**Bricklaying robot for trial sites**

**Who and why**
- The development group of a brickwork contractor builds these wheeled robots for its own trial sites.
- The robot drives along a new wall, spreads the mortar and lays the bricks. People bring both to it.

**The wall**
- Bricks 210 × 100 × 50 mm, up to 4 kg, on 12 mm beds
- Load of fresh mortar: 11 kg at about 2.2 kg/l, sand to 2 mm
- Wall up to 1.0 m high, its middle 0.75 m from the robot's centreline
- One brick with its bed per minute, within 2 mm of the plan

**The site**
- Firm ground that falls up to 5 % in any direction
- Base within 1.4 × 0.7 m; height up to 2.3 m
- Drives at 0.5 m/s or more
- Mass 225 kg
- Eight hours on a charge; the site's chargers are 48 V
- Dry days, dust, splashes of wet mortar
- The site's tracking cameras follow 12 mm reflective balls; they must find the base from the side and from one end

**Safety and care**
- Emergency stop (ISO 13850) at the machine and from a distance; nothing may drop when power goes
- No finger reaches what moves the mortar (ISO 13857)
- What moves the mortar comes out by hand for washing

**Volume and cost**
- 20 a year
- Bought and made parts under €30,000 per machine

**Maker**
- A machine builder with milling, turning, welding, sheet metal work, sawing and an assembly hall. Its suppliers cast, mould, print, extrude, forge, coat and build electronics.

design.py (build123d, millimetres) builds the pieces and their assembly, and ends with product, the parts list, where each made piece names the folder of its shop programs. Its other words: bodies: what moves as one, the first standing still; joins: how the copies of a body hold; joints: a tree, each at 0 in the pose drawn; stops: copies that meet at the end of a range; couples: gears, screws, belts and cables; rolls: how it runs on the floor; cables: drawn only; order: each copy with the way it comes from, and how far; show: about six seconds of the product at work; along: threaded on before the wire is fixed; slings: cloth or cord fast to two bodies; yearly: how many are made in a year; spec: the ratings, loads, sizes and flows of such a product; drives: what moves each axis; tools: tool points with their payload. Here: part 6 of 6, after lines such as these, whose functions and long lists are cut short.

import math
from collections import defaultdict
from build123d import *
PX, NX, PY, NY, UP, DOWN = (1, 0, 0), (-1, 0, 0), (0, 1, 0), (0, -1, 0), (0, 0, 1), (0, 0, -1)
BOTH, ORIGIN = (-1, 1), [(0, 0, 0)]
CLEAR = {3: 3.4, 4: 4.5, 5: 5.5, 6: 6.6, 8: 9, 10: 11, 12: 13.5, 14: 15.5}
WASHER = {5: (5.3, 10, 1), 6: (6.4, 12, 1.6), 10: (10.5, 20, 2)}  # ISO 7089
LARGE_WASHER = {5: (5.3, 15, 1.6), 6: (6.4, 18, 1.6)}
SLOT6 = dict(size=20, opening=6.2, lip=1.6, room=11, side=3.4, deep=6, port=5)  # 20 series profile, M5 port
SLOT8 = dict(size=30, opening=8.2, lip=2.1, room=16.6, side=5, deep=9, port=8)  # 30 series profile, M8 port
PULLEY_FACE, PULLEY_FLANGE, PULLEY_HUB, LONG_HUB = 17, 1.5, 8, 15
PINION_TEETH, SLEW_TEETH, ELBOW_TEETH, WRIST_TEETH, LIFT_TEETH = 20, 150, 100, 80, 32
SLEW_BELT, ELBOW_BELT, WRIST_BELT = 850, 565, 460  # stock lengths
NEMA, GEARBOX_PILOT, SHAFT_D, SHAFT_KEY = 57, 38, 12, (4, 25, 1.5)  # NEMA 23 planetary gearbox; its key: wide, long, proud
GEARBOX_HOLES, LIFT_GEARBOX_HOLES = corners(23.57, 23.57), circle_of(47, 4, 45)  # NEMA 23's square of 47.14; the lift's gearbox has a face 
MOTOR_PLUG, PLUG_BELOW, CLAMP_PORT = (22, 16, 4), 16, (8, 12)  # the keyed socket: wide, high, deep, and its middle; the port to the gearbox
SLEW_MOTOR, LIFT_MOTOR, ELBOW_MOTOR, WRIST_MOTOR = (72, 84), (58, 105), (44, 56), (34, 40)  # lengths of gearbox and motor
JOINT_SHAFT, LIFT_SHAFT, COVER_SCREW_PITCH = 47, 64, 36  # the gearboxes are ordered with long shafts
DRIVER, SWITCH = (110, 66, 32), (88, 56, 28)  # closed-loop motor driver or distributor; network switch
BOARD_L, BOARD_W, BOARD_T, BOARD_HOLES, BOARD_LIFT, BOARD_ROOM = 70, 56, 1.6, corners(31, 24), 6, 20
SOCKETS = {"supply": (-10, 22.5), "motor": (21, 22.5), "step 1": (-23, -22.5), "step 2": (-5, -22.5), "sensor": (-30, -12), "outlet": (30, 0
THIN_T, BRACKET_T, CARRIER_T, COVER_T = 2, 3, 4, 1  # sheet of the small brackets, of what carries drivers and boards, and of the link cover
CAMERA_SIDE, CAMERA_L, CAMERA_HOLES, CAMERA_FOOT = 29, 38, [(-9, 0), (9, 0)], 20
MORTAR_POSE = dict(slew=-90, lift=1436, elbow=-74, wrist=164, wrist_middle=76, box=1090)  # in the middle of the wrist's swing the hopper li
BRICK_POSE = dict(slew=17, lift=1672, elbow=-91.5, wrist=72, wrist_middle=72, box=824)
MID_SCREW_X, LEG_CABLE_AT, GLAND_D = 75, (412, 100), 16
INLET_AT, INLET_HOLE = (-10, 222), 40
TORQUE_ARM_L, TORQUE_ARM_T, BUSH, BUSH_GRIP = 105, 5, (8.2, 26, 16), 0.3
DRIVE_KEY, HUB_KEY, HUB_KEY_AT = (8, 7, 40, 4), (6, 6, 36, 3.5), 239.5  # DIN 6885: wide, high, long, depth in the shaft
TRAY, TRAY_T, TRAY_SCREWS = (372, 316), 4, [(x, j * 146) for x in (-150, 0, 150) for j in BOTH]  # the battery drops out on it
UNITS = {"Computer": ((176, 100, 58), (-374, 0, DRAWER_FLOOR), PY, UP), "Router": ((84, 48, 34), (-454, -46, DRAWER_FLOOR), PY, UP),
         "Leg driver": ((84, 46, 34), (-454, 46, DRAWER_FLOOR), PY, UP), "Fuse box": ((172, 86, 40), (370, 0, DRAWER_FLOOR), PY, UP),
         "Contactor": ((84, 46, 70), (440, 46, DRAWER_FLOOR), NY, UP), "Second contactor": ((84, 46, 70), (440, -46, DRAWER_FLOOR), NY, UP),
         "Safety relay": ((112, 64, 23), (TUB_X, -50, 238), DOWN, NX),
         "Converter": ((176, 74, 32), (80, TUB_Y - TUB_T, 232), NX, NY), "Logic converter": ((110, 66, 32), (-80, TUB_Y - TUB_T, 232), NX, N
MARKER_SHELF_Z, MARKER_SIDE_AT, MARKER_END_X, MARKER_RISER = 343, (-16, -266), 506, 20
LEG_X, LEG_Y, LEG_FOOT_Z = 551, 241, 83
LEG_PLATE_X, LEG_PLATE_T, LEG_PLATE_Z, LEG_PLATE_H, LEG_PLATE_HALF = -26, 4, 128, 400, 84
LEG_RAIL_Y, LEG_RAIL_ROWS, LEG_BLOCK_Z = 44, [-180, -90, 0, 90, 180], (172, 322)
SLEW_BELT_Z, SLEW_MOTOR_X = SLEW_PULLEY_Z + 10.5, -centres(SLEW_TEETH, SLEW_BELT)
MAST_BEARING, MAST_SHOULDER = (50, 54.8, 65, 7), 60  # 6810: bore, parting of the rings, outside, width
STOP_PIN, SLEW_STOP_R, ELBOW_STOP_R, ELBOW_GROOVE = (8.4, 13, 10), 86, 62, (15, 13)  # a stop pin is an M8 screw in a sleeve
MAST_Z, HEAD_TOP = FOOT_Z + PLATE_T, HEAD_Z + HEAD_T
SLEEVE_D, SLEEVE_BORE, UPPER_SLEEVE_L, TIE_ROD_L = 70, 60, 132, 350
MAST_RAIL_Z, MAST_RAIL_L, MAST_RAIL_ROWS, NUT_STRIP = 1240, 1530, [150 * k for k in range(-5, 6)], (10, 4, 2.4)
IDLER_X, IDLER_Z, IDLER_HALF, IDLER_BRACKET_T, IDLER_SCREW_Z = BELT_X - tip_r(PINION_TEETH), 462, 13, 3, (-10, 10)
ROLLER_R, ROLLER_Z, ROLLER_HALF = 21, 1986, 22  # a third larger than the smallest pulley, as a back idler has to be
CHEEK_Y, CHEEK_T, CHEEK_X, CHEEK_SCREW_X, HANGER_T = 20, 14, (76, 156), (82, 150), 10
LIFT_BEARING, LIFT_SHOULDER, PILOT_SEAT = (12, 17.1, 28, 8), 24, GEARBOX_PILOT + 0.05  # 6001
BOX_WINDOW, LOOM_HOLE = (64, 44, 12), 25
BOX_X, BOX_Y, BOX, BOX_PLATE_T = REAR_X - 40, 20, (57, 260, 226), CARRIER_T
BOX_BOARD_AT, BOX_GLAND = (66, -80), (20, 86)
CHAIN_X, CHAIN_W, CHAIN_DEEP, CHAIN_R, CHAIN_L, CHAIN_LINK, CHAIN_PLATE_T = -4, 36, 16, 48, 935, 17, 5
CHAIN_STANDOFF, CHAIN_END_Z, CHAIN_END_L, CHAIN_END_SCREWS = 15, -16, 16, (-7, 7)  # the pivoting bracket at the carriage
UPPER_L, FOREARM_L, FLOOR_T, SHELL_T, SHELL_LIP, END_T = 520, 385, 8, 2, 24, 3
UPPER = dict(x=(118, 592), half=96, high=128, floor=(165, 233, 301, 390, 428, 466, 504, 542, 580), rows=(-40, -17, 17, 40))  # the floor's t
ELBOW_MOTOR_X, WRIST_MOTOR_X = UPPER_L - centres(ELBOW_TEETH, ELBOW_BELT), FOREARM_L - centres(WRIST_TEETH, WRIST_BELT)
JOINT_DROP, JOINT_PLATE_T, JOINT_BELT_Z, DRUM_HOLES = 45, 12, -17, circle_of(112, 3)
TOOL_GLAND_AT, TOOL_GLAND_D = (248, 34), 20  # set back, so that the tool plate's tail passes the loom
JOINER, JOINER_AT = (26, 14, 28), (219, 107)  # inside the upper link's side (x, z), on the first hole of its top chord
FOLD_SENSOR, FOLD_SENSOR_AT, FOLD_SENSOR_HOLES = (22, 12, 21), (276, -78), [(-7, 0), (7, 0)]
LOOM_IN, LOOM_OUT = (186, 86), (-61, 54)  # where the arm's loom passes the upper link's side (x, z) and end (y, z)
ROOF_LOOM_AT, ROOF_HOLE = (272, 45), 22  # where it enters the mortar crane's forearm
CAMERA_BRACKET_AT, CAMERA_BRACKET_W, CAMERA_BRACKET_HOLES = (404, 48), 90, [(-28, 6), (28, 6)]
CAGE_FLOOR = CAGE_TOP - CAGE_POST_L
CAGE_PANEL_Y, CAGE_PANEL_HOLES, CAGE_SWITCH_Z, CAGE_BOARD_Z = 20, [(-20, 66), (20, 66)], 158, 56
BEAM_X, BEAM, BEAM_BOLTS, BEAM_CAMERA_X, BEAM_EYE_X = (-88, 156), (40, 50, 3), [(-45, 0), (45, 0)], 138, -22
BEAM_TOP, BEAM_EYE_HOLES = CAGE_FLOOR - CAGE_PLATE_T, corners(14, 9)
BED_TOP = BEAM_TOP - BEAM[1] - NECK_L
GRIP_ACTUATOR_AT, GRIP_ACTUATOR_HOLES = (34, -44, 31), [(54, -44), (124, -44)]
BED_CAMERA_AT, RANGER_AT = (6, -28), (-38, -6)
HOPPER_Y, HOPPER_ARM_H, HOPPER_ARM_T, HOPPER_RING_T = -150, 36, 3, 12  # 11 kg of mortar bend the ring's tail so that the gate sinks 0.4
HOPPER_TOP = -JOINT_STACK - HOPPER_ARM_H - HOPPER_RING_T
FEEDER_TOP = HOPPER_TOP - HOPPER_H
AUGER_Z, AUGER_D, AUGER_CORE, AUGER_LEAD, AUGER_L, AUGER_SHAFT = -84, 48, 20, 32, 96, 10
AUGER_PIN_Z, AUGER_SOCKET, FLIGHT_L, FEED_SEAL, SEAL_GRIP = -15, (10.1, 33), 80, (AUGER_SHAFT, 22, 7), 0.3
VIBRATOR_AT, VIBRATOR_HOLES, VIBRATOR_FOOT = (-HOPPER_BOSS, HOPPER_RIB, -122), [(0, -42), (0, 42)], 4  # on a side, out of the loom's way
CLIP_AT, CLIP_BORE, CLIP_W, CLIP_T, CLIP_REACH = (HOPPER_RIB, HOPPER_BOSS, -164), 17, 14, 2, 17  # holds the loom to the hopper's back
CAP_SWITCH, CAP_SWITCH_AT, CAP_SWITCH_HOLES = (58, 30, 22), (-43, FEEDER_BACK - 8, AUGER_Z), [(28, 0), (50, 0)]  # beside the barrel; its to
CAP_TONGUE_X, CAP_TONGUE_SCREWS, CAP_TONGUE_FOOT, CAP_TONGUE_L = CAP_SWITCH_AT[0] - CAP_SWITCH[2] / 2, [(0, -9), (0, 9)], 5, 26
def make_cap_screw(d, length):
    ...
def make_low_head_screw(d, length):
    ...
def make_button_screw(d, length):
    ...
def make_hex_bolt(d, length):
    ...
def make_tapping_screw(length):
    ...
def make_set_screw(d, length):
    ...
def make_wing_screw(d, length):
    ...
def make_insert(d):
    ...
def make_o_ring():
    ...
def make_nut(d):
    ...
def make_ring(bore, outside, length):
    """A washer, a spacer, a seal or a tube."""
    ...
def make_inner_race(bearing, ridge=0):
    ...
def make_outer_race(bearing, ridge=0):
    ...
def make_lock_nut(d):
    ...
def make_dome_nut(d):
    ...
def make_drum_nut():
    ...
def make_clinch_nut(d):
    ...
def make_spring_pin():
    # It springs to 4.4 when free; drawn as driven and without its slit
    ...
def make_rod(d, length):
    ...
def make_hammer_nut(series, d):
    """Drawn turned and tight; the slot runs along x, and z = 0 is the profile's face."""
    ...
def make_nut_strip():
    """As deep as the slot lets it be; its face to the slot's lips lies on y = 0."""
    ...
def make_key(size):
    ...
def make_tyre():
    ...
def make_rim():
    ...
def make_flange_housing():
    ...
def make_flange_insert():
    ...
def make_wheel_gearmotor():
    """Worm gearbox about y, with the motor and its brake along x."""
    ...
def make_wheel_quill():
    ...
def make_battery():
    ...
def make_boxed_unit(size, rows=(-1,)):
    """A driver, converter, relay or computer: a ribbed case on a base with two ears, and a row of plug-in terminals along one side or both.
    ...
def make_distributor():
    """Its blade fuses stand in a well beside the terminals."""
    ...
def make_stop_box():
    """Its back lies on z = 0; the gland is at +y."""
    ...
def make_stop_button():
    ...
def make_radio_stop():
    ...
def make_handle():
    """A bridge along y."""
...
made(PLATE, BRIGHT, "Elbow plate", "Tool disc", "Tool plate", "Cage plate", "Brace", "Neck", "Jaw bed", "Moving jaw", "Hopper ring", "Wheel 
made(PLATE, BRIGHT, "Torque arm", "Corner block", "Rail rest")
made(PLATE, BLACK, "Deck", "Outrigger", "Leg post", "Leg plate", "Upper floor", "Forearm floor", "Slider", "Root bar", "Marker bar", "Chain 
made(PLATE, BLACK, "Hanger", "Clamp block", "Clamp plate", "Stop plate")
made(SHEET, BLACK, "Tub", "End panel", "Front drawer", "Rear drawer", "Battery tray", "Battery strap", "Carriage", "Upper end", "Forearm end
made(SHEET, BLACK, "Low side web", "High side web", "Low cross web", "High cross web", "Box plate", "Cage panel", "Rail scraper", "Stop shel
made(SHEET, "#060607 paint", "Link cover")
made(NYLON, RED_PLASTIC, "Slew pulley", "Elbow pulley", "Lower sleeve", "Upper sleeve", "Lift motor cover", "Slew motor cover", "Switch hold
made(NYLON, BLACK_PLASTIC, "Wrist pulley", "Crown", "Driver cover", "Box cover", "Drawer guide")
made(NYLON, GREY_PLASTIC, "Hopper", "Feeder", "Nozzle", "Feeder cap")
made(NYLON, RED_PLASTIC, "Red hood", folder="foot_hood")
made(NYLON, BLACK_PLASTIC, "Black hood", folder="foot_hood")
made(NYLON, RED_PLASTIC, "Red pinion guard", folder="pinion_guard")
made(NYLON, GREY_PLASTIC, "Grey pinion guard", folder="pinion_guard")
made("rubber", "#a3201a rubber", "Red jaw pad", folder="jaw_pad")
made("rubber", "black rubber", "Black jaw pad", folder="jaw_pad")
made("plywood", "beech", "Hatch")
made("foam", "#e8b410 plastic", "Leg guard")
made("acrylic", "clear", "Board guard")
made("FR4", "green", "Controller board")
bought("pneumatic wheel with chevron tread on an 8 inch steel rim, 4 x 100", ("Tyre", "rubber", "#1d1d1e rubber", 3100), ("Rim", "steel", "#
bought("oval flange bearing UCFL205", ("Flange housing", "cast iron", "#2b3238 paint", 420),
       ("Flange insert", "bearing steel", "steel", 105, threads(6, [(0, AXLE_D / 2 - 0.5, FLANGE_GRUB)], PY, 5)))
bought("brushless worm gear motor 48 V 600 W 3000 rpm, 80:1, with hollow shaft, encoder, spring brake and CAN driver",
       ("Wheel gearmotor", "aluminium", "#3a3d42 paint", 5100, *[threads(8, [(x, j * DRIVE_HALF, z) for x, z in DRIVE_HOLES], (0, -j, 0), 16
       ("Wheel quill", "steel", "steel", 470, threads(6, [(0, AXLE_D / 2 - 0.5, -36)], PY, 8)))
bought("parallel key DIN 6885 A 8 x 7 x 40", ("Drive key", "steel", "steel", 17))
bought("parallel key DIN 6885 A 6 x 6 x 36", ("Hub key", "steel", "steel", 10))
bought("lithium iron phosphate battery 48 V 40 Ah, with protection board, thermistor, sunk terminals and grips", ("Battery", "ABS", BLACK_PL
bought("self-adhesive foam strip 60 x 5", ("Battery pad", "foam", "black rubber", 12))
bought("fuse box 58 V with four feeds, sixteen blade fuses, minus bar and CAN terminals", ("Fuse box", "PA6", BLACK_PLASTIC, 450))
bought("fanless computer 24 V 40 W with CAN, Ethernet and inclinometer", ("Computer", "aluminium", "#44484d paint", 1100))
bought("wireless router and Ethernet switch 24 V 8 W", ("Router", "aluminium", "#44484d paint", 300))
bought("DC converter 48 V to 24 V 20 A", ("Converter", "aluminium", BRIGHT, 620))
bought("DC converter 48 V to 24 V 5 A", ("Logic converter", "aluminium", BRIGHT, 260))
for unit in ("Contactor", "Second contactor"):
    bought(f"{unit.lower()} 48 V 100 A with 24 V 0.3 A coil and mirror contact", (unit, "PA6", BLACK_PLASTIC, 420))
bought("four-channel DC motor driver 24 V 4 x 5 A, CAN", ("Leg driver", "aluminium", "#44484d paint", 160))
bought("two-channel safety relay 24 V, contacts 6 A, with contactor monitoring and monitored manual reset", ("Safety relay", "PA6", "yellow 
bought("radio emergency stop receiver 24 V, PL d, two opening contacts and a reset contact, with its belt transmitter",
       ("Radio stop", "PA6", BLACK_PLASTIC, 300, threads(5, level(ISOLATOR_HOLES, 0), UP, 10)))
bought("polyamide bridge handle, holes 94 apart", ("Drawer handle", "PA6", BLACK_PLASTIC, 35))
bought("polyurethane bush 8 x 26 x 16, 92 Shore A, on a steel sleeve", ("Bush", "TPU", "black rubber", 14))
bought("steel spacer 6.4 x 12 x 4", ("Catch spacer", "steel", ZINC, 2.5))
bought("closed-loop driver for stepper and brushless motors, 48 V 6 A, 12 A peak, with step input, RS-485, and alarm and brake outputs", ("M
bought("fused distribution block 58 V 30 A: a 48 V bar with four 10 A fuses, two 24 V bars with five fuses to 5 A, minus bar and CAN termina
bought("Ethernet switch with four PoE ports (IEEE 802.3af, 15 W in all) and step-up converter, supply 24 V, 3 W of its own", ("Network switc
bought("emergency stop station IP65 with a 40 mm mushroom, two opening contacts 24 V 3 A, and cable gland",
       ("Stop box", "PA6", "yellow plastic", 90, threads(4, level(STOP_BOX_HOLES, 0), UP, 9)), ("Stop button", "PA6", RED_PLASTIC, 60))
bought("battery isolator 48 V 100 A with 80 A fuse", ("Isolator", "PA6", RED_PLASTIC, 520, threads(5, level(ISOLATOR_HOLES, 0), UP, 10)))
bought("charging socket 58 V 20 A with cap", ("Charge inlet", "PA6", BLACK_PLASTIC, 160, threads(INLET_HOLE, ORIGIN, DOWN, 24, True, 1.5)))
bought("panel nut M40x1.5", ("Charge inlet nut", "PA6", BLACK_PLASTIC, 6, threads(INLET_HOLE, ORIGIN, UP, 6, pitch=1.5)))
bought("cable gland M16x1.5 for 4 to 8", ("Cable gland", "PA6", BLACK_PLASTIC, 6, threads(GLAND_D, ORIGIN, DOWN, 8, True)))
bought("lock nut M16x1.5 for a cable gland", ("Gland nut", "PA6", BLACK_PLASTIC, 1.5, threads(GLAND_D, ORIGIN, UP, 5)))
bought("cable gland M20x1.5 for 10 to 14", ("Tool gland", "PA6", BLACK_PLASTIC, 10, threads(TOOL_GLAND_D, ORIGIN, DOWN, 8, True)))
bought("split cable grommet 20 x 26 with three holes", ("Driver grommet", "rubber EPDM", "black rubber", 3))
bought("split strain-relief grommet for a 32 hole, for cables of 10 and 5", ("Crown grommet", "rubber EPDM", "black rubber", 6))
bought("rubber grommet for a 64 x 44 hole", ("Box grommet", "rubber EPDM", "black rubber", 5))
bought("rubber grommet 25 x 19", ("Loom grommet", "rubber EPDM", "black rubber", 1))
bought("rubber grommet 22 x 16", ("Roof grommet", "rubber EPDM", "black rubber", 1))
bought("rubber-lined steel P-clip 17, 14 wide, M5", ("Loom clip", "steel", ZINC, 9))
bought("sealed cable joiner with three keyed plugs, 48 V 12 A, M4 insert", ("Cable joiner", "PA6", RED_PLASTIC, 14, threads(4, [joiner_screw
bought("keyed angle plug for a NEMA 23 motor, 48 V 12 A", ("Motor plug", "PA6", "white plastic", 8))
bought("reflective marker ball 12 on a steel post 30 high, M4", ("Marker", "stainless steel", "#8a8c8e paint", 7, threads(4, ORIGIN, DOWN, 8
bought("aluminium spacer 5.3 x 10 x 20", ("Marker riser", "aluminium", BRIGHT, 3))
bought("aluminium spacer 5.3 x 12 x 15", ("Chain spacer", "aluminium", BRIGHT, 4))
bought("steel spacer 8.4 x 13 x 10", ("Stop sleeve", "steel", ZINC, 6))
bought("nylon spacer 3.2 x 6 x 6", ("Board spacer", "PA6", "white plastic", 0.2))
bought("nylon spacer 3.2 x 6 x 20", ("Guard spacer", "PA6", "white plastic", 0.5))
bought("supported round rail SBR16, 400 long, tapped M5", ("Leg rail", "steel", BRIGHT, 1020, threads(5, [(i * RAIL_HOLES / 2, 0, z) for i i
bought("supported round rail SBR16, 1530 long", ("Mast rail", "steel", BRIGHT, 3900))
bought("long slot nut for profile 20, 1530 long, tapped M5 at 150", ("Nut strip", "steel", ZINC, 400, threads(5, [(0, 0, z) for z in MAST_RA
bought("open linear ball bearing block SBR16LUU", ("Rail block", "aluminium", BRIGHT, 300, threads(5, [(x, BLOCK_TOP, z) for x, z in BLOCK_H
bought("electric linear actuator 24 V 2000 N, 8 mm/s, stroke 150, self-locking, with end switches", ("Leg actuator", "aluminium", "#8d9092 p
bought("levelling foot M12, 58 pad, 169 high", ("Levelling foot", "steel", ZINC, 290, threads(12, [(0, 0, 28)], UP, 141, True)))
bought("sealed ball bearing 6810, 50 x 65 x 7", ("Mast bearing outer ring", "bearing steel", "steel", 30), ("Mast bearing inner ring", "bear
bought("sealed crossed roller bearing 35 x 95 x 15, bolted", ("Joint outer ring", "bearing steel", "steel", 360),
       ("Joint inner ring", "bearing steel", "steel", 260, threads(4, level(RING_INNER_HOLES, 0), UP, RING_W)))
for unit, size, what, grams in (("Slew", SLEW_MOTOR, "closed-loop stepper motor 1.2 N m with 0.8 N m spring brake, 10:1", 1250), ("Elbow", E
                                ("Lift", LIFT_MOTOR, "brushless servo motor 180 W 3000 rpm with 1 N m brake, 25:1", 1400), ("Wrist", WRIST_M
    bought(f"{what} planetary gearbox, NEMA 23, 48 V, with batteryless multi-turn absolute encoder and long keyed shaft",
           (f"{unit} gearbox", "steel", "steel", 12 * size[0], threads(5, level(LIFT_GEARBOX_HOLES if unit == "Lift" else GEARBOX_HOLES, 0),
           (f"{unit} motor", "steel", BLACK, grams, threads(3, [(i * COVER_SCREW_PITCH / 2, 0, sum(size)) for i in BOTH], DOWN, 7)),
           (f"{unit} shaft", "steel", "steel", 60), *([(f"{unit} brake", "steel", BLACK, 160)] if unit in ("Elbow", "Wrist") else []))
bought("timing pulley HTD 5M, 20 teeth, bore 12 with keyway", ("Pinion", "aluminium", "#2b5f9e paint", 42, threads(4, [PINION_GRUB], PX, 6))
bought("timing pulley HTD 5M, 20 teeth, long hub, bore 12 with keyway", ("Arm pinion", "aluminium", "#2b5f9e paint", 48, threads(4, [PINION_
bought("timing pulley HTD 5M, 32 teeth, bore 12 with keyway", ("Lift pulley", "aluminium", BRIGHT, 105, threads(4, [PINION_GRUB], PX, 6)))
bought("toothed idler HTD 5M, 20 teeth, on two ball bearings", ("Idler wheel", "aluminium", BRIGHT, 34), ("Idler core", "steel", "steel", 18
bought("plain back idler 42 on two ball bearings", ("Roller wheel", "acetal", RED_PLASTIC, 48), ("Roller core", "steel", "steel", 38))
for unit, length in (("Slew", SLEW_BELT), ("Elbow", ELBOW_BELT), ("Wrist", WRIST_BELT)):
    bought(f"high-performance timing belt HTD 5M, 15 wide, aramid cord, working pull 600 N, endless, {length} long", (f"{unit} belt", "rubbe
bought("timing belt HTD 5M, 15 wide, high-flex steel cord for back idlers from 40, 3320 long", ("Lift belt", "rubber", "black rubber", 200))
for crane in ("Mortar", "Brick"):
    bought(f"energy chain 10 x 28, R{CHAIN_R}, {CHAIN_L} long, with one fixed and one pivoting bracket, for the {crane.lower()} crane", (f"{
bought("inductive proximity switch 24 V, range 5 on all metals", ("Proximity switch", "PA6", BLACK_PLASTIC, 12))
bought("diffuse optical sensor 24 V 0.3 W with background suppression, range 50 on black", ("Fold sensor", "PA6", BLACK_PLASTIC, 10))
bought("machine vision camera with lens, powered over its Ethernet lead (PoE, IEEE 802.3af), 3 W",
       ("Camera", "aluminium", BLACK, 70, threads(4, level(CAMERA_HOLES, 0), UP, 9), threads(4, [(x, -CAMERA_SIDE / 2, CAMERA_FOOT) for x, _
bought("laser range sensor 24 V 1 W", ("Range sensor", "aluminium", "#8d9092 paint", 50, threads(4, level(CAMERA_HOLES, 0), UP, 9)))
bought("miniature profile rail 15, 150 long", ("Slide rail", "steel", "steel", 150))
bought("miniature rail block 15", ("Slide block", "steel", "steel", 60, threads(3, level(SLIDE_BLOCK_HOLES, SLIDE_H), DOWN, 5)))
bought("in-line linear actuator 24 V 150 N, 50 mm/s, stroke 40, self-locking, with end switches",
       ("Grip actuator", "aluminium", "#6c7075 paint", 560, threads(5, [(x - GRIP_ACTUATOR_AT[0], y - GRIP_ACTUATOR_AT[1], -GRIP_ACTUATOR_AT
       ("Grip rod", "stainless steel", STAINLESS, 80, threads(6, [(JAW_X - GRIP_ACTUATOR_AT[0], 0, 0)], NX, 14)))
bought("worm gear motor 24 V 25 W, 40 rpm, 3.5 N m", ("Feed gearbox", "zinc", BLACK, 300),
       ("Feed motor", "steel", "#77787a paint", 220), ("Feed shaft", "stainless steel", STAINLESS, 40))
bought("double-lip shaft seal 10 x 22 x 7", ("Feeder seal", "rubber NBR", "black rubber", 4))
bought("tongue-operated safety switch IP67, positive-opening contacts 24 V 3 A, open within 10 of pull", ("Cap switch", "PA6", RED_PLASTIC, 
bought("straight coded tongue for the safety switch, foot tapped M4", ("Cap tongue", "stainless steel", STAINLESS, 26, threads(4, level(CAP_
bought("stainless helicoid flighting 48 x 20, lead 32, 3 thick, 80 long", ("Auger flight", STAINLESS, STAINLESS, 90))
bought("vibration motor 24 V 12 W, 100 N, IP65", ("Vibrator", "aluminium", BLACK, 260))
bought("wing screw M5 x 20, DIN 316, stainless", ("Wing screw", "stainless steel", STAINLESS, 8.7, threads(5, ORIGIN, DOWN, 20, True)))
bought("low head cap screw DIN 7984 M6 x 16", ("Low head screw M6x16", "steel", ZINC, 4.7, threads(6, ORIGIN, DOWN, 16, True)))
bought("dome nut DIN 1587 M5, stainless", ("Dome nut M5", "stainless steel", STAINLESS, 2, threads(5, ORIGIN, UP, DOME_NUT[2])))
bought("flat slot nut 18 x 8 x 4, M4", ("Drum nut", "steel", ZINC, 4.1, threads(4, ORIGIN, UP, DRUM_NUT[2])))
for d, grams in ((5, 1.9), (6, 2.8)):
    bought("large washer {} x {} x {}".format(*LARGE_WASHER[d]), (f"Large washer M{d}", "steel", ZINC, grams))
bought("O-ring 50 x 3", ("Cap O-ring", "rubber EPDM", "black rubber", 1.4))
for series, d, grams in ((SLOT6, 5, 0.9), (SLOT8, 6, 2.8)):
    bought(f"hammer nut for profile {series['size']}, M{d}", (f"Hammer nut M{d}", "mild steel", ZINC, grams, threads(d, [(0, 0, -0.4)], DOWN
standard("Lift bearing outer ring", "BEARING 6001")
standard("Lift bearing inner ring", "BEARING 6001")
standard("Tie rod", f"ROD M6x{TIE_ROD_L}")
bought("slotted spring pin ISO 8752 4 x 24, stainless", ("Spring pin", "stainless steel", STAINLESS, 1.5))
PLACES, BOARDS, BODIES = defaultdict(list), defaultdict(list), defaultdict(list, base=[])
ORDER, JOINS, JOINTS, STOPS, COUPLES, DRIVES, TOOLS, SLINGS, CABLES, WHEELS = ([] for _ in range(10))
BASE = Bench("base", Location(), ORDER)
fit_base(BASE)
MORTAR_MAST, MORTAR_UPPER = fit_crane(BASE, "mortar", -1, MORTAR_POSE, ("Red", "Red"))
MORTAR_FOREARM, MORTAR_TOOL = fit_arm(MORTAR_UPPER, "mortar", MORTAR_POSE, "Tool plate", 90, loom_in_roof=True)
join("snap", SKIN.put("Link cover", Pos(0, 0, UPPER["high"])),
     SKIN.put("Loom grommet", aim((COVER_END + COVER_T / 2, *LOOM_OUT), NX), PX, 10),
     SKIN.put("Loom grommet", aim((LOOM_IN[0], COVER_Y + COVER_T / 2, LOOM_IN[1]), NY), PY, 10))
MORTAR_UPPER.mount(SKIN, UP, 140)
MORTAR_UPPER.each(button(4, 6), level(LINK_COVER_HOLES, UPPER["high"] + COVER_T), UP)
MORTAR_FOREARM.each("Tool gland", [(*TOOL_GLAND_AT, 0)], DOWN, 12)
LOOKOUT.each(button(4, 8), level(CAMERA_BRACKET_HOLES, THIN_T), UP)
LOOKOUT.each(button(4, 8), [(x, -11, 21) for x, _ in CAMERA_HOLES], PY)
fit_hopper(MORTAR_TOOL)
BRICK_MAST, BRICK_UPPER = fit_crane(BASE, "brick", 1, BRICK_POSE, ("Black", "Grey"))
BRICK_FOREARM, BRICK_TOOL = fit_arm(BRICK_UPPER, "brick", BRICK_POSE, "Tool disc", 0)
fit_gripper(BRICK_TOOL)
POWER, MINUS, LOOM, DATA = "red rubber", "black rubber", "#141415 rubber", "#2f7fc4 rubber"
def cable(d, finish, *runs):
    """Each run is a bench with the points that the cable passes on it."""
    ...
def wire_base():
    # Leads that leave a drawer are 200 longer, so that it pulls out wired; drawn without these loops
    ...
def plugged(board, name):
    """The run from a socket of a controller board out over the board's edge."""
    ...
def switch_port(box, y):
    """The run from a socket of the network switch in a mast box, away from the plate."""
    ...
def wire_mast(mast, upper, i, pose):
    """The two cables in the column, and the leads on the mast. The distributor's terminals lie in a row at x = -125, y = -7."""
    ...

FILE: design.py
def wire_chain(mast, upper, pose, tool_socket):
    """The leads of elbow, wrist, tool and cameras lie side by side in the energy chain, and two by two before and behind it."""
    box, flat, pair = pose["box"], 3.4, 3.2
    chain, floor = [Vector(CHAIN_X, y, z) for y, z in chain_line(pose["lift"])], Vector(0, 0, pose["lift"] - UPPER["high"] / 2)
    fixed, pivot, moving, rise = chain[0], chain[-2] - floor, chain[-1] - floor, (chain[-2] - chain[-3]).normalized()
    board, socket_y = plugged(BOARDS[mast.body][1], tool_socket)[:2], BOX_Y - BOX_BOARD_AT[0] - SOCKETS[tool_socket][0]
    leads = {(-1, 1): (6, LOOM, [(mast, (-125, 69, box + 34), (-140, 66, box + 46), (-134, 42, box + 70))]),
             (-1, -1): (6, LOOM, [(mast, (-125, -83, box + 34), (-140, -78, box + 46), (-130, -54, box + 64), (-120, -10, box + 68))]),
             (1, 1): (6, POWER, [board, (mast, (-128, socket_y, box - 59), (-145, socket_y + 22, box - 60), (-147, 14, box - 54), (-139, 26, box - 20), (-137, 27, box + 40), (-134, 26, box + 72))]),
             (1, -1): (5, DATA, [(mast, *switch_port(box, 52), (-140, 50, box - 38), (-139, 46, box - 12), (-148, 42, box + 24), (-149, 26, box + 46), (-136, 17, box + 70))])}
    for (a, b), (d, finish, start) in leads.items():
        x = flat * (2 * a + b)
        bundle = lambda point, u, v: Vector(point) + (Vector(u).normalized() * a + Vector(v).normalized() * b) * pair
        up_the_mast = [bundle((-110, 21, box + 78), UP, PY), bundle((-94, 22, box + 79), UP, PY), bundle((-77, 42, box + 104), (-2, 0, 1), (0, 2, -1)),
                       bundle((-76, 54, box + 140), NX, PY), bundle((-76, 58, 1258), NX, PY), bundle((-72, 88, 1296), (-1, 0, 1), (0, 1, 0))]
        over_the_top = [fixed + (-30, 2, 74 + x), fixed + (0.7 * x - 8, 0, 64 + 0.7 * x)]
        in_chain = [p + (x, 0, 0) for p in (fixed + (0, 0, 36), fixed, fixed + (0, 0, -60), chain[1] + (0, 0, 20), *chain[1:12], chain[11] + 20 * rise)]
        rising = [pivot - below * rise + (x, 0, 0) for below in (48, 24, 0)]
        turn = [moving + (28 - (28 - x) * math.cos(t), 0, (28 - x) * math.sin(t)) for t in map(math.radians, (0, 30, 60, 90))]
        inward = [moving + (70, -2, 28 - x), bundle((150, 146, LOOM_IN[1]), DOWN, (1, 2, 0)), bundle((LOOM_IN[0] - 2, 114, LOOM_IN[1]), DOWN, PX),
                  bundle((LOOM_IN[0] + 2, 86, LOOM_IN[1]), DOWN, PX), bundle((202, 54, 62), (0, 1, -1), PX), bundle((226, 32, 26), (-1, 0, -2), (1, 2, 0)), bundle(LOOM_FORK, DOWN, PY)]
        cable(d, finish, *start, (mast, *up_the_mast, *over_the_top, *in_chain), (upper, *rising, *turn, *inward))


def wire_arm(upper, forearm, spare):
    # Each lead runs whole from the mast box, from the first tie on in a sleeve with the others; drawn in lengths from tie to tie
    elbow, wrist = ((x + NEMA / 2 - 4, FLOOR_T + sum(size) - PLUG_BELOW) for x, size in ((ELBOW_MOTOR_X, ELBOW_MOTOR), (WRIST_MOTOR_X, WRIST_MOTOR)))
    cable(6, "#b9bcc0 rubber" if spare else POWER, (upper, LOOM_FORK, *spare, (400, 44, 90), (450, 32, elbow[1]), (452, 6, elbow[1]), (elbow[0], 0, elbow[1])))
    (x, y), (middle, z) = FOLD_SENSOR_AT, JOINER_AT
    pole = lambda k: [(middle + 8 * k, SHELL_T + JOINER[1] / 2 - UPPER["half"], z - JOINER[2] / 2 + up) for up in (8, -10)]
    for k in (-1, 0):  # the elbow lead goes to the joiner and back
        cable(5, POWER, (upper, *pole(k), (222 + 8 * k, -82, 44), (234 + 8 * k, -48, 16), (244 + 4 * k, -8, 14), LOOM_FORK))
    cable(3, LOOM, (upper, *pole(1), (246, -82, 52), (286, -62, 26), (298, -48, 4), (296, -54, -24), (284, -52, -40), (x - 2, -50, -28), (x, y + 18, -14), (x, y + FOLD_SENSOR[1] / 2, -12)))
    cable(6, POWER, (forearm, WRIST_FORK, (220, 54, 30), (286, 50, 36), (330, 44, wrist[1] - 6), (349, 24, wrist[1] - 2), (338, 4, wrist[1]), (wrist[0], 0, wrist[1])))


LOOM_FORK, WRIST_FORK = (252, 24, FLOOR_T + 7), (164, 14, FLOOR_T + 7)  # the loom is tied to a bar of each link's floor where it branches
wire_base()

wire_mast(MORTAR_MAST, MORTAR_UPPER, -1, MORTAR_POSE)
wire_chain(MORTAR_MAST, MORTAR_UPPER, MORTAR_POSE, "motor")
wire_arm(MORTAR_UPPER, MORTAR_FOREARM, [])
# A loop in the upper link pays out as the elbow turns. From the gland to the clip hang 390 of loom in a polyamide conduit, enough for the wrist's whole swing
CLIP = Vector(CLIP_AT) + (-CLIP_REACH, HOPPER_Y + CLIP_BORE / 2 + CLIP_T, HOPPER_TOP)
cable(13, LOOM, (MORTAR_UPPER, LOOM_FORK, (300, 50, 30), (345, 56, 70), (320, 30, 102), (250, -10, 96), (200, -44, 62), (240, -62, 32), (370, -58, 46), (540, *LOOM_OUT), (600, *LOOM_OUT)),
      (MORTAR_FOREARM, (165, 70, 154), (248, 50, 126), (*ROOF_LOOM_AT, 92), (254, 48, 58), (214, 34, 32), WRIST_FORK, (116, 30, 24), (78, 10, 38), (92, -32, 54), (146, -34, 66), (196, -6, 72), (234, 24, 56),
       *[(*TOOL_GLAND_AT, z) for z in (20, 6, -20)]),
      (MORTAR_TOOL, (135, 7, -58), (105, 19, -105), (57, 40, -141), (6, 54, -166), (-26, 38, -189), (-22, -4, -210), (2, -38, -232), *[CLIP + (2, 0, z) for z in (8, -8)], (8, -42, -316), (6, -34, -362), (22, -38, -393), *[(x, y, FEEDER_TOP + AUGER_Z) for x, y in ((42, -60), (46, -82))]))
# The vibrator's lead leaves the conduit under the gland, hangs as free as the loom, and passes the same clip
cable(4, LOOM, (MORTAR_FOREARM, (*TOOL_GLAND_AT, -20)), (MORTAR_TOOL, (126, 0, -66), (96, -6, -122), (84, 2, -174), (69, -2, -193), (42, -12, -178), (16, -21, -153), (-6, -31, -160), (-10, -48, -200), *[CLIP + (-6.5, 0, z) for z in (8, -8)],
      (-12, -52, -296), (-60, -60, -298), (-100, -88, -296), (-113, -118, -284), Vector(VIBRATOR_AT) + (-21, HOPPER_Y, HOPPER_TOP - 35)))
# The auger motor's feed runs to the safety switch and back
cable(4, LOOM, (MORTAR_TOOL, (8, -42, -316), (-14, -48, -334), (-40, -68, -346), (-52, -100, -350), (-54, -140, -352), (-54, -166, -364),
                (CAP_TONGUE_X, HOPPER_Y + CAP_SWITCH_AT[1] - 38, FEEDER_TOP + AUGER_Z + CAP_SWITCH[1] / 2)))
cable(4, DATA, (MORTAR_FOREARM, WRIST_FORK, (210, -16, 22), (250, -36, 44), (310, -42, 56), (342, -24, 72), (350, -4, 92), (360, 12, 110), (CAMERA_BRACKET_AT[0] - CAMERA_SIDE / 2, 20, 113)))

CAGE_BOARD, = BOARDS[BRICK_TOOL.body]


def cage_port(k):
    """The run from a socket of the network switch in the cage, counted from the top."""
    z = CAGE_FLOOR + CAGE_SWITCH_Z + 21 - 14 * k
    return [(-22, 0, z), (-26 + 2 * k, -16, z - 2)]


wire_mast(BRICK_MAST, BRICK_UPPER, 1, BRICK_POSE)
wire_chain(BRICK_MAST, BRICK_UPPER, BRICK_POSE, "supply")
wire_arm(BRICK_UPPER, BRICK_FOREARM, [(284, -10, 24), (304, -30, -10), (330, -30, -98), (385, -25, -141), (412, -10, -95), (364, 12, -32), (348, 26, 14)])

# Outside the elbow hang 690 of loom and 620 of data lead, enough to wrap round its drum at the far end of the swing
cable(14, LOOM, (BRICK_UPPER, LOOM_FORK, (400, 52, 40), (530, 6, 36), (596, 0, 37), (638, -6, 62), (665, 6, 107), (706, 176, 97), (699, 246, 14), (650, 226, -49)),
      (BRICK_FOREARM, (-146, 58, 58), (-50, 36, 50), (30, 30, 46), WRIST_FORK, (240, -34, 27), (264, -76, 26)),
      (BRICK_TOOL, (-198, 50, -44), (-314, 50, -120), (-346, 50, -223), (-298, 45, -312), (-203, 25, -338), (-110, 4, -320), (-66, -10, -306), (-46, -22, -272), (-24, -16, -248)), plugged(CAGE_BOARD, "supply")[:2])
cable(5, DATA, (BRICK_UPPER, LOOM_FORK, (400, 66, 30), (540, 28, 32), (596, 22, 32), (677, 30, 56), (726, 52, -2), (712, 146, -42)),
      (BRICK_FOREARM, (-204, 104, 74), (-180, 12, 36), (-48, 0, 32), (20, -6, 28), (200, -30, 40), (240, -56, 48), (241, -80, 46)),
      (BRICK_TOOL, (-125, 60, -30), (-175, 20, -115), (-184, 20, -214), (-170, 10, -310), (-162, -14, -335), (-160, -34, -300), (-152, -24, -205), (-112, 10, -170), (-70, -2, -165), (-46, -22, -157), *cage_port(0)[::-1]))
cable(4, POWER, plugged(CAGE_BOARD, "outlet")[:2], (BRICK_TOOL, (30, -10, -271), (22, -22, -250), (-6, -28, -212), *cage_port(3)[::-1]))
cable(4, POWER, plugged(CAGE_BOARD, "motor")[:2], (BRICK_TOOL, (24, -24, -262), (30, -48, -296), (30, -84, -312), (20, -104, -345), (16, -70, -400), (GRIP_ACTUATOR_AT[0], GRIP_ACTUATOR_AT[1], BED_TOP + GRIP_ACTUATOR_AT[2])))
cable(4, LOOM, plugged(CAGE_BOARD, "sensor")[:2], (BRICK_TOOL, (-28, -40, -298), (-30, -92, -322), (-36, -84, -400), (-40, -44, -455), (RANGER_AT[0], RANGER_AT[1] - 12, BED_TOP - 22)))
cable(4, LOOM, (BRICK_TOOL, *cage_port(1), (-28, -36, -190), (-24, -46, -236), (-10, -92, -312), (-4, -92, -400), (2, -66, -462), (BED_CAMERA_AT[0], BED_CAMERA_AT[1] - CAMERA_SIDE / 2, BED_TOP - 26)))
cable(4, "white rubber", (BRICK_TOOL, *cage_port(2), (-8, -36, -198), (16, -34, -240), (70, -16, -280), (104, -4, -312), (BEAM_CAMERA_X - CAMERA_SIDE / 2, 6, BEAM_TOP + CAMERA_SIDE / 2)))


def copies(name, piece):
    return [place * piece for place in PLACES[name]]


if __name__ == "__main__":
    assembly = Compound(children=[
        *copies("Tub", make_tub()),  # Tub
        *copies("Axle bracket", make_axle_bracket()),  # Axle bracket
        *copies("Axle", make_axle()),  # Axle
        *copies("Torque arm", make_torque_arm()),  # Torque arm
        *copies("Battery tray", make_battery_tray()),  # Battery tray
        *copies("Tray catch", make_tray_catch()),  # Tray catch
        *copies("Battery strap", make_battery_strap()),  # Battery strap
        *copies("End panel", make_end_panel()),  # End panel
        *copies("Rear drawer", make_rear_drawer()),  # Rear drawer
        *copies("Front drawer", make_front_drawer()),  # Front drawer
        *copies("Drawer guide", make_drawer_guide()),  # Drawer guide
        *copies("Deck", make_deck()),  # Deck
        *copies("Hatch", make_hatch()),  # Hatch
        *copies("Deck rail", make_deck_rail()),  # Deck rail
        *copies("Marker bracket", make_marker_bracket()),  # Marker bracket
        *copies("Marker bar", make_marker_bar()),  # Marker bar
        *copies("Stop shelf", make_stop_shelf()),  # Stop shelf
        *copies("Stop plate", make_stop_plate()),  # Stop plate
        *copies("Outrigger", make_outrigger()),  # Outrigger
        *copies("Leg post", make_leg_post()),  # Leg post
        *copies("Leg plate", make_leg_plate()),  # Leg plate
        *copies("Foot bracket", make_foot_bracket()),  # Foot bracket
        *copies("Foot spacer", make_foot_spacer()),  # Foot spacer
        *copies("Clevis", make_clevis()),  # Clevis
        *copies("Leg guard", make_leg_guard()),  # Leg guard
        *copies("Wheel hub", make_wheel_hub()),  # Wheel hub
        *copies("Hub cap", make_hub_cap()),  # Hub cap
        *copies("Pedestal plate", make_pedestal_plate()),  # Pedestal plate
        *copies("Column foot", make_column_foot()),  # Column foot
        *copies("Column", make_column()),  # Column
        *copies("Column head", make_column_head()),  # Column head
        *copies("Gusset", make_gusset()),  # Gusset
        *copies("Column flange", make_column_flange()),  # Column flange
        *copies("Slew pulley", make_slew_pulley()),  # Slew pulley
        *copies("Foot plate", make_foot_plate()),  # Foot plate
        *copies("Lower sleeve", make_lower_sleeve()),  # Lower sleeve
        *copies("Bulkhead", make_bulkhead()),  # Bulkhead
        *copies("Corner block", make_corner_block()),  # Corner block
        *copies("Rail rest", make_rail_rest()),  # Rail rest
        *copies("Rear upright", make_rear_upright()),  # Rear upright
        *copies("Front upright", make_front_upright()),  # Front upright
        *copies("Upper sleeve", make_upper_sleeve()),  # Upper sleeve
        *copies("Low side web", make_low_side_web()),  # Low side web
        *copies("Low cross web", make_low_cross_web()),  # Low cross web
        *copies("High side web", make_high_side_web()),  # High side web
        *copies("High cross web", make_high_cross_web()),  # High cross web
        *copies("Red hood", make_foot_hood()),  # Red hood
        *copies("Red pinion guard", make_pinion_guard()),  # Red pinion guard
        *copies("Slew motor cover", make_slew_motor_cover()),  # Slew motor cover
        *copies("Column collar", make_column_collar()),  # Column collar
        *copies("Head plate", make_head_plate()),  # Head plate
        *copies("Motor block", make_motor_block()),  # Motor block
        *copies("Lift motor cover", make_lift_motor_cover()),  # Lift motor cover
        *copies("Bearing block", make_bearing_block()),  # Bearing block
        *copies("Hanger", make_hanger()),  # Hanger
        *copies("Controller board", make_controller_board()),  # Controller board
        *copies("Board guard", make_board_guard()),  # Board guard
        *copies("Driver bracket", make_driver_bracket()),  # Driver bracket
        *copies("Driver cover", make_driver_cover()),  # Driver cover
        *copies("Crown", make_crown()),  # Crown
        *copies("Idler bracket", make_idler_bracket()),  # Idler bracket
        *copies("Switch holder", make_switch_holder()),  # Switch holder
        *copies("Box block", make_box_block()),  # Box block
        *copies("Box plate", make_box_plate()),  # Box plate
        *copies("Box cover", make_box_cover()),  # Box cover
        *copies("Carriage", make_carriage()),  # Carriage
        *copies("Block shim", make_block_shim()),  # Block shim
        *copies("Rail scraper", make_rail_scraper()),  # Rail scraper
        *copies("Stop block", make_stop_block()),  # Stop block
        *copies("Root bar", make_root_bar()),  # Root bar
        *copies("Clamp block", make_clamp_block()),  # Clamp block
        *copies("Clamp plate", make_clamp_plate()),  # Clamp plate
        *copies("Chain anchor", make_chain_anchor()),  # Chain anchor
        *copies("Chain bracket", make_chain_bracket()),  # Chain bracket
        *copies("Upper shell", make_upper_shell()),  # Upper shell
        *copies("Upper end", make_upper_end()),  # Upper end
        *copies("Upper floor", make_upper_floor()),  # Upper floor
        *copies("Joint hub", make_joint_hub()),  # Joint hub
        *copies("Elbow plate", make_elbow_plate()),  # Elbow plate
        *copies("Elbow pulley", make_elbow_pulley()),  # Elbow pulley
        *copies("Forearm shell", make_forearm_shell()),  # Forearm shell
        *copies("Forearm end", make_forearm_end()),  # Forearm end
        *copies("Forearm floor", make_forearm_floor()),  # Forearm floor
        *copies("Tool plate", make_tool_plate()),  # Tool plate
        *copies("Wrist pulley", make_wrist_pulley()),  # Wrist pulley
        *copies("Link cover", make_link_cover()),  # Link cover
        *copies("Camera bracket", make_camera_bracket()),  # Camera bracket
        *copies("Hopper arm", make_hopper_arm()),  # Hopper arm
        *copies("Hopper ring", make_hopper_ring()),  # Hopper ring
        *copies("Hopper", make_hopper()),  # Hopper
        *copies("Feeder", make_feeder()),  # Feeder
        *copies("Barrel liner", make_barrel_liner()),  # Barrel liner
        *copies("Nozzle", make_nozzle()),  # Nozzle
        *copies("Feeder cap", make_feeder_cap()),  # Feeder cap
        *copies("Auger", make_auger()),  # Auger
        *copies("Black hood", make_foot_hood()),  # Black hood
        *copies("Grey pinion guard", make_pinion_guard()),  # Grey pinion guard
        *copies("Tool disc", make_tool_disc()),  # Tool disc
        *copies("Cage plate", make_cage_plate()),  # Cage plate
        *copies("Cage post", make_cage_post()),  # Cage post
        *copies("Jaw bed", make_jaw_bed()),  # Jaw bed
        *copies("Fixed jaw", make_fixed_jaw()),  # Fixed jaw
        *copies("Red jaw pad", make_jaw_pad()),  # Red jaw pad
        *copies("Slider", make_slider()),  # Slider
        *copies("Moving jaw", make_moving_jaw()),  # Moving jaw
        *copies("Black jaw pad", make_jaw_pad()),  # Black jaw pad
        *copies("Neck", make_neck()),  # Neck
        *copies("Grip beam", make_grip_beam()),  # Grip beam
        *copies("Cable guard", make_cable_guard()),  # Cable guard
        *copies("Cage panel", make_cage_panel()),  # Cage panel
        *copies("Brace", make_brace()),  # Brace
        *copies("Wheel gearmotor", make_wheel_gearmotor()),  # Wheel gearmotor
        *copies("Wheel quill", make_wheel_quill()),  # Wheel quill
        *copies("Bush", make_ring(*BUSH)),  # Bush
        *copies("Flange housing", make_flange_housing()),  # Flange housing
        *copies("Flange insert", make_flange_insert()),  # Flange insert
        *copies("Drive key", make_key(DRIVE_KEY)),  # Drive key
        *copies("Charge inlet", make_charge_inlet()),  # Charge inlet
        *copies("Charge inlet nut", make_ring(INLET_HOLE, 50, 6)),  # Charge inlet nut
        *copies("Battery", make_battery()),  # Battery
        *copies("Battery pad", make_battery_pad()),  # Battery pad
        *copies("Catch spacer", make_ring(6.4, 12, TRAY_T)),  # Catch spacer
        *copies("Computer", make_boxed_unit(UNITS["Computer"][0])),  # Computer
        *copies("Router", make_boxed_unit(UNITS["Router"][0])),  # Router
        *copies("Leg driver", make_boxed_unit(UNITS["Leg driver"][0])),  # Leg driver
        *copies("Stop box", make_stop_box()),  # Stop box
        *copies("Stop button", make_stop_button()),  # Stop button
        *copies("Converter", make_boxed_unit(UNITS["Converter"][0])),  # Converter
        *copies("Logic converter", make_boxed_unit(UNITS["Logic converter"][0])),  # Logic converter
        *copies("Contactor", make_boxed_unit(UNITS["Contactor"][0])),  # Contactor
        *copies("Second contactor", make_boxed_unit(UNITS["Second contactor"][0])),  # Second contactor
        *copies("Fuse box", make_boxed_unit(UNITS["Fuse box"][0], BOTH)),  # Fuse box
        *copies("Safety relay", make_boxed_unit(UNITS["Safety relay"][0])),  # Safety relay
        *copies("Isolator", make_isolator()),  # Isolator
        *copies("Radio stop", make_radio_stop()),  # Radio stop
        *copies("Drawer handle", make_handle()),  # Drawer handle
        *copies("Cable gland", make_cable_gland(GLAND_D, 6.5)),  # Cable gland
        *copies("Gland nut", make_gland_nut()),  # Gland nut
        *copies("Tool gland", make_cable_gland(TOOL_GLAND_D, 13.5)),  # Tool gland
        *copies("Marker", make_marker()),  # Marker
        *copies("Rail block", make_rail_block()),  # Rail block
        *copies("Leg actuator", make_leg_actuator()),  # Leg actuator
        *copies("Leg rod", make_leg_rod()),  # Leg rod
        *copies("Leg rail", make_round_rail(LEG_PLATE_H, LEG_RAIL_ROWS, 5)),  # Leg rail
        *copies("Levelling foot", make_levelling_foot()),  # Levelling foot
        *copies("Marker riser", make_ring(5.3, 10, MARKER_RISER)),  # Marker riser
        *copies("Chain spacer", make_ring(5.3, 12, CHAIN_STANDOFF)),  # Chain spacer
        *copies("Stop sleeve", make_ring(*STOP_PIN)),  # Stop sleeve
        *copies("Hub key", make_key(HUB_KEY)),  # Hub key
        *copies("Tyre", make_tyre()),  # Tyre
        *copies("Rim", make_rim()),  # Rim
        *copies("Spring pin", make_spring_pin()),  # Spring pin
        *copies("Mast bearing outer ring", make_outer_race(MAST_BEARING, 2)),  # Mast bearing outer ring
        *copies("Mast bearing inner ring", make_inner_race(MAST_BEARING, 2)),  # Mast bearing inner ring
        *copies("Nut strip", make_nut_strip()),  # Nut strip
        *copies("Mast rail", make_round_rail(MAST_RAIL_L, MAST_RAIL_ROWS, CLEAR[5])),  # Mast rail
        *copies("Motor driver", make_boxed_unit(DRIVER)),  # Motor driver
        *copies("Hammer nut M5", make_hammer_nut(SLOT6, 5)),  # Hammer nut M5
        *copies("Slew gearbox", make_gearbox(SLEW_MOTOR)),  # Slew gearbox
        *copies("Slew motor", make_motor(SLEW_MOTOR)),  # Slew motor
        *copies("Slew shaft", make_gearbox_shaft(JOINT_SHAFT, SLEW_BELT_Z - MAST_Z)),  # Slew shaft
        *copies("Pinion", make_stock_pulley(PINION_TEETH)),  # Pinion
        *copies("Slew belt", make_joint_belt(SLEW_TEETH, SLEW_BELT)),  # Slew belt
        *copies("Lift gearbox", make_gearbox(LIFT_MOTOR, LIFT_GEARBOX_HOLES)),  # Lift gearbox
        *copies("Lift motor", make_motor(LIFT_MOTOR)),  # Lift motor
        *copies("Lift shaft", make_gearbox_shaft(LIFT_SHAFT, -CHEEK_Y - CHEEK_T)),  # Lift shaft
        *copies("Lift pulley", make_stock_pulley(LIFT_TEETH)),  # Lift pulley
        *copies("Roller wheel", make_roller()),  # Roller wheel
        *copies("Roller core", make_idler_core(ROLLER_HALF)),  # Roller core
        *copies("Board spacer", make_ring(3.2, 6, BOARD_LIFT)),  # Board spacer
        *copies("Guard spacer", make_ring(3.2, 6, BOARD_ROOM)),  # Guard spacer
        *copies("Driver grommet", make_driver_grommet()),  # Driver grommet
        *copies("Crown grommet", make_crown_grommet()),  # Crown grommet
        *copies("Idler wheel", make_stock_pulley(PINION_TEETH, 12.06, 0)),  # Idler wheel
        *copies("Idler core", make_idler_core(IDLER_HALF)),  # Idler core
        *copies("Proximity switch", make_proximity_switch()),  # Proximity switch
        *copies("Box grommet", make_box_grommet()),  # Box grommet
        *copies("Network switch", make_boxed_unit(SWITCH)),  # Network switch
        *copies("Distributor", make_distributor()),  # Distributor
        *copies("Motor plug", make_motor_plug()),  # Motor plug
        *copies("Cable joiner", make_cable_joiner()),  # Cable joiner
        *copies("Fold sensor", make_fold_sensor()),  # Fold sensor
        *copies("Lift belt", make_lift_belt()),  # Lift belt
        *copies("Mortar energy chain", make_energy_chain(MORTAR_POSE["lift"])),  # Mortar energy chain
        *copies("Joint outer ring", make_outer_ring()),  # Joint outer ring
        *copies("Joint inner ring", make_inner_ring()),  # Joint inner ring
        *copies("Elbow gearbox", make_gearbox(ELBOW_MOTOR)),  # Elbow gearbox
        *copies("Elbow motor", make_motor(ELBOW_MOTOR)),  # Elbow motor
        *copies("Elbow brake", make_brake(ELBOW_MOTOR)),  # Elbow brake
        *copies("Elbow shaft", make_gearbox_shaft(JOINT_SHAFT, JOINT_BELT_Z - FLOOR_T)),  # Elbow shaft
        *copies("Arm pinion", make_stock_pulley(PINION_TEETH, hub=LONG_HUB)),  # Arm pinion
        *copies("Elbow belt", make_joint_belt(ELBOW_TEETH, ELBOW_BELT)),  # Elbow belt
        *copies("Wrist gearbox", make_gearbox(WRIST_MOTOR)),  # Wrist gearbox
        *copies("Wrist motor", make_motor(WRIST_MOTOR)),  # Wrist motor
        *copies("Wrist brake", make_brake(WRIST_MOTOR)),  # Wrist brake
        *copies("Wrist shaft", make_gearbox_shaft(JOINT_SHAFT, JOINT_BELT_Z - FLOOR_T)),  # Wrist shaft
        *copies("Wrist belt", make_joint_belt(WRIST_TEETH, WRIST_BELT)),  # Wrist belt
        *copies("Loom grommet", make_loom_grommet(LOOM_HOLE, COVER_T)),  # Loom grommet
        *copies("Roof grommet", make_loom_grommet(ROOF_HOLE, SHELL_T)),  # Roof grommet
        *copies("Camera", make_camera()),  # Camera
        *copies("Feeder seal", make_ring(*FEED_SEAL)),  # Feeder seal
        *copies("Cap switch", make_cap_switch()),  # Cap switch
        *copies("Cap tongue", make_cap_tongue()),  # Cap tongue
        *copies("Feed gearbox", make_feed_gearbox()),  # Feed gearbox
        *copies("Feed motor", make_feed_motor()),  # Feed motor
        *copies("Feed shaft", make_feed_shaft()),  # Feed shaft
        *copies("Cap O-ring", make_o_ring()),  # Cap O-ring
        *copies("Wing screw", make_wing_screw(5, 20)),  # Wing screw
        *copies("Loom clip", make_loom_clip()),  # Loom clip
        *copies("Dome nut M5", make_dome_nut(5)),  # Dome nut M5
        *copies("Drum nut", make_drum_nut()),  # Drum nut
        *copies("Low head screw M6x16", make_low_head_screw(6, 16)),  # Low head screw M6x16
        *copies("Vibrator", make_vibrator()),  # Vibrator
        *copies("Auger flight", make_auger_flight()),  # Auger flight
        *copies("Brick energy chain", make_energy_chain(BRICK_POSE["lift"])),  # Brick energy chain
        *copies("Range sensor", make_range_sensor()),  # Range sensor
        *copies("Slide block", make_slide_block()),  # Slide block
        *copies("Slide rail", make_slide_rail()),  # Slide rail
        *copies("Grip actuator", make_grip_actuator()),  # Grip actuator
        *copies("Grip rod", make_grip_rod()),  # Grip rod
        *copies("Hammer nut M6", make_hammer_nut(SLOT8, 6)),  # Hammer nut M6
        *copies("Button screw M3x5", make_button_screw(3, 5)),  # Button screw M3x5
        *copies("Button screw M3x8", make_button_screw(3, 8)),  # Button screw M3x8
        *copies("Button screw M3x16", make_button_screw(3, 16)),  # Button screw M3x16
        *copies("Button screw M3x20", make_button_screw(3, 20)),  # Button screw M3x20
        *copies("Button screw M3x25", make_button_screw(3, 25)),  # Button screw M3x25
        *copies("Button screw M4x6", make_button_screw(4, 6)),  # Button screw M4x6
        *copies("Button screw M4x8", make_button_screw(4, 8)),  # Button screw M4x8
        *copies("Button screw M4x10", make_button_screw(4, 10)),  # Button screw M4x10
        *copies("Button screw M4x12", make_button_screw(4, 12)),  # Button screw M4x12
        *copies("Button screw M5x8", make_button_screw(5, 8)),  # Button screw M5x8
        *copies("Button screw M5x10", make_button_screw(5, 10)),  # Button screw M5x10
        *copies("Button screw M5x12", make_button_screw(5, 12)),  # Button screw M5x12
        *copies("Button screw M5x16", make_button_screw(5, 16)),  # Button screw M5x16
        *copies("Button screw M5x25", make_button_screw(5, 25)),  # Button screw M5x25
        *copies("Button screw M5x30", make_button_screw(5, 30)),  # Button screw M5x30
        *copies("Button screw M5x60", make_button_screw(5, 60)),  # Button screw M5x60
        *copies("Button screw M6x10", make_button_screw(6, 10)),  # Button screw M6x10
        *copies("Button screw M6x12", make_button_screw(6, 12)),  # Button screw M6x12
        *copies("Button screw M6x16", make_button_screw(6, 16)),  # Button screw M6x16
        *copies("Button screw M6x20", make_button_screw(6, 20)),  # Button screw M6x20
        *copies("Button screw M6x35", make_button_screw(6, 35)),  # Button screw M6x35
        *copies("Button screw M8x16", make_button_screw(8, 16)),  # Button screw M8x16
        *copies("Button screw M8x25", make_button_screw(8, 25)),  # Button screw M8x25
        *copies("Button screw M8x30", make_button_screw(8, 30)),  # Button screw M8x30
        *copies("Cap screw M3x12", make_cap_screw(3, 12)),  # Cap screw M3x12
        *copies("Cap screw M3x35", make_cap_screw(3, 35)),  # Cap screw M3x35
        *copies("Cap screw M3x50", make_cap_screw(3, 50)),  # Cap screw M3x50
        *copies("Cap screw M4x6", make_cap_screw(4, 6)),  # Cap screw M4x6
        *copies("Cap screw M4x10", make_cap_screw(4, 10)),  # Cap screw M4x10
        *copies("Cap screw M4x12", make_cap_screw(4, 12)),  # Cap screw M4x12
        *copies("Cap screw M4x16", make_cap_screw(4, 16)),  # Cap screw M4x16
        *copies("Cap screw M4x20", make_cap_screw(4, 20)),  # Cap screw M4x20
        *copies("Cap screw M4x40", make_cap_screw(4, 40)),  # Cap screw M4x40
        *copies("Cap screw M4x55", make_cap_screw(4, 55)),  # Cap screw M4x55
        *copies("Cap screw M4x60", make_cap_screw(4, 60)),  # Cap screw M4x60
        *copies("Cap screw M5x10", make_cap_screw(5, 10)),  # Cap screw M5x10
        *copies("Cap screw M5x12", make_cap_screw(5, 12)),  # Cap screw M5x12
        *copies("Cap screw M5x16", make_cap_screw(5, 16)),  # Cap screw M5x16
        *copies("Cap screw M5x20", make_cap_screw(5, 20)),  # Cap screw M5x20
        *copies("Cap screw M5x25", make_cap_screw(5, 25)),  # Cap screw M5x25
        *copies("Cap screw M5x30", make_cap_screw(5, 30)),  # Cap screw M5x30
        *copies("Cap screw M5x50", make_cap_screw(5, 50)),  # Cap screw M5x50
        *copies("Cap screw M5x55", make_cap_screw(5, 55)),  # Cap screw M5x55
        *copies("Cap screw M6x16", make_cap_screw(6, 16)),  # Cap screw M6x16
        *copies("Cap screw M6x20", make_cap_screw(6, 20)),  # Cap screw M6x20
        *copies("Cap screw M6x25", make_cap_screw(6, 25)),  # Cap screw M6x25
        *copies("Cap screw M6x30", make_cap_screw(6, 30)),  # Cap screw M6x30
        *copies("Cap screw M6x40", make_cap_screw(6, 40)),  # Cap screw M6x40
        *copies("Cap screw M6x50", make_cap_screw(6, 50)),  # Cap screw M6x50
        *copies("Cap screw M6x60", make_cap_screw(6, 60)),  # Cap screw M6x60
        *copies("Cap screw M6x70", make_cap_screw(6, 70)),  # Cap screw M6x70
        *copies("Cap screw M8x16", make_cap_screw(8, 16)),  # Cap screw M8x16
        *copies("Cap screw M8x20", make_cap_screw(8, 20)),  # Cap screw M8x20
        *copies("Cap screw M10x20", make_cap_screw(10, 20)),  # Cap screw M10x20
        *copies("Clinch nut M4", make_clinch_nut(4)),  # Clinch nut M4
        *copies("Clinch nut M6", make_clinch_nut(6)),  # Clinch nut M6
        *copies("Hex bolt M10x20", make_hex_bolt(10, 20)),  # Hex bolt M10x20
        *copies("Hex bolt M14x35", make_hex_bolt(14, 35)),  # Hex bolt M14x35
        *copies("Insert M4", make_insert(4)),  # Insert M4
        *copies("Insert M5", make_insert(5)),  # Insert M5
        *copies("Lift bearing inner ring", make_inner_race(LIFT_BEARING)),  # Lift bearing inner ring
        *copies("Lift bearing outer ring", make_outer_race(LIFT_BEARING)),  # Lift bearing outer ring
        *copies("Lock nut M5", make_lock_nut(5)),  # Lock nut M5
        *copies("Lock nut M6", make_lock_nut(6)),  # Lock nut M6
        *copies("Nut M4", make_nut(4)),  # Nut M4
        *copies("Nut M6", make_nut(6)),  # Nut M6
        *copies("Nut M8", make_nut(8)),  # Nut M8
        *copies("Nut M12", make_nut(12)),  # Nut M12
        *copies("Nut M14", make_nut(14)),  # Nut M14
        *copies("Set screw M4x6", make_set_screw(4, 6)),  # Set screw M4x6
        *copies("Set screw M6x6", make_set_screw(6, 6)),  # Set screw M6x6
        *copies("Set screw M6x8", make_set_screw(6, 8)),  # Set screw M6x8
        *copies("Tapping screw 3.5x13", make_tapping_screw(13)),  # Tapping screw 3.5x13
        *copies("Tapping screw 3.5x16", make_tapping_screw(16)),  # Tapping screw 3.5x16
        *copies("Tapping screw 3.5x19", make_tapping_screw(19)),  # Tapping screw 3.5x19
        *copies("Tapping screw 3.5x25", make_tapping_screw(25)),  # Tapping screw 3.5x25
        *copies("Tie rod", make_rod(6, TIE_ROD_L)),  # Tie rod
        *copies("Washer M5", make_ring(*WASHER[5])),  # Washer M5
        *copies("Washer M6", make_ring(*WASHER[6])),  # Washer M6
        *copies("Washer M10", make_ring(*WASHER[10])),  # Washer M10
        *copies("Large washer M5", make_ring(*LARGE_WASHER[5])),  # Large washer M5
        *copies("Large washer M6", make_ring(*LARGE_WASHER[6])),  # Large washer M6
    ])

product = {
    "name": "Two-crane bricklaying robot",
    "yearly": 20,
    "pieces": PIECES,
    "bodies": dict(BODIES),
    "joins": JOINS,
    "joints": JOINTS,
    "stops": STOPS,
    "couples": COUPLES,
    "slings": SLINGS,
    "rolls": {"along": list(PX), "wheels": WHEELS},
    "drives": DRIVES,
    "tools": TOOLS,
    "cables": CABLES,
    "order": ORDER,
    "show": [
        {"move": {"roll": 300}, "seconds": 1},
        {"move": {leg: LEG_FOOT_Z for leg in BODIES if leg.endswith("leg")}, "seconds": 0.8},
        {"move": {"mortar slew": -25, "mortar lift": -520, "mortar elbow": 20, "mortar wrist": -85, "brick slew": -10, "brick lift": -700, "brick elbow": 45, "brick wrist": -35, "jaw": 24}, "seconds": 1.6},
        {"move": {"jaw": -6}, "seconds": 0.4},
        {"move": {"mortar slew": -5, "mortar elbow": -12, "mortar wrist": -73, "auger": 720, "brick lift": -400}, "seconds": 1.2},
        {"move": {"mortar slew": -30, "mortar lift": -200, "brick slew": -75, "brick elbow": 50, "brick wrist": -60}, "seconds": 1.3},
        {"move": {"brick lift": -880}, "seconds": 0.9},
        {"move": {"jaw": 24}, "seconds": 0.4},
    ],
    "spec": {"grams": 225000, "volts": 48, "run_hours": 8},
}
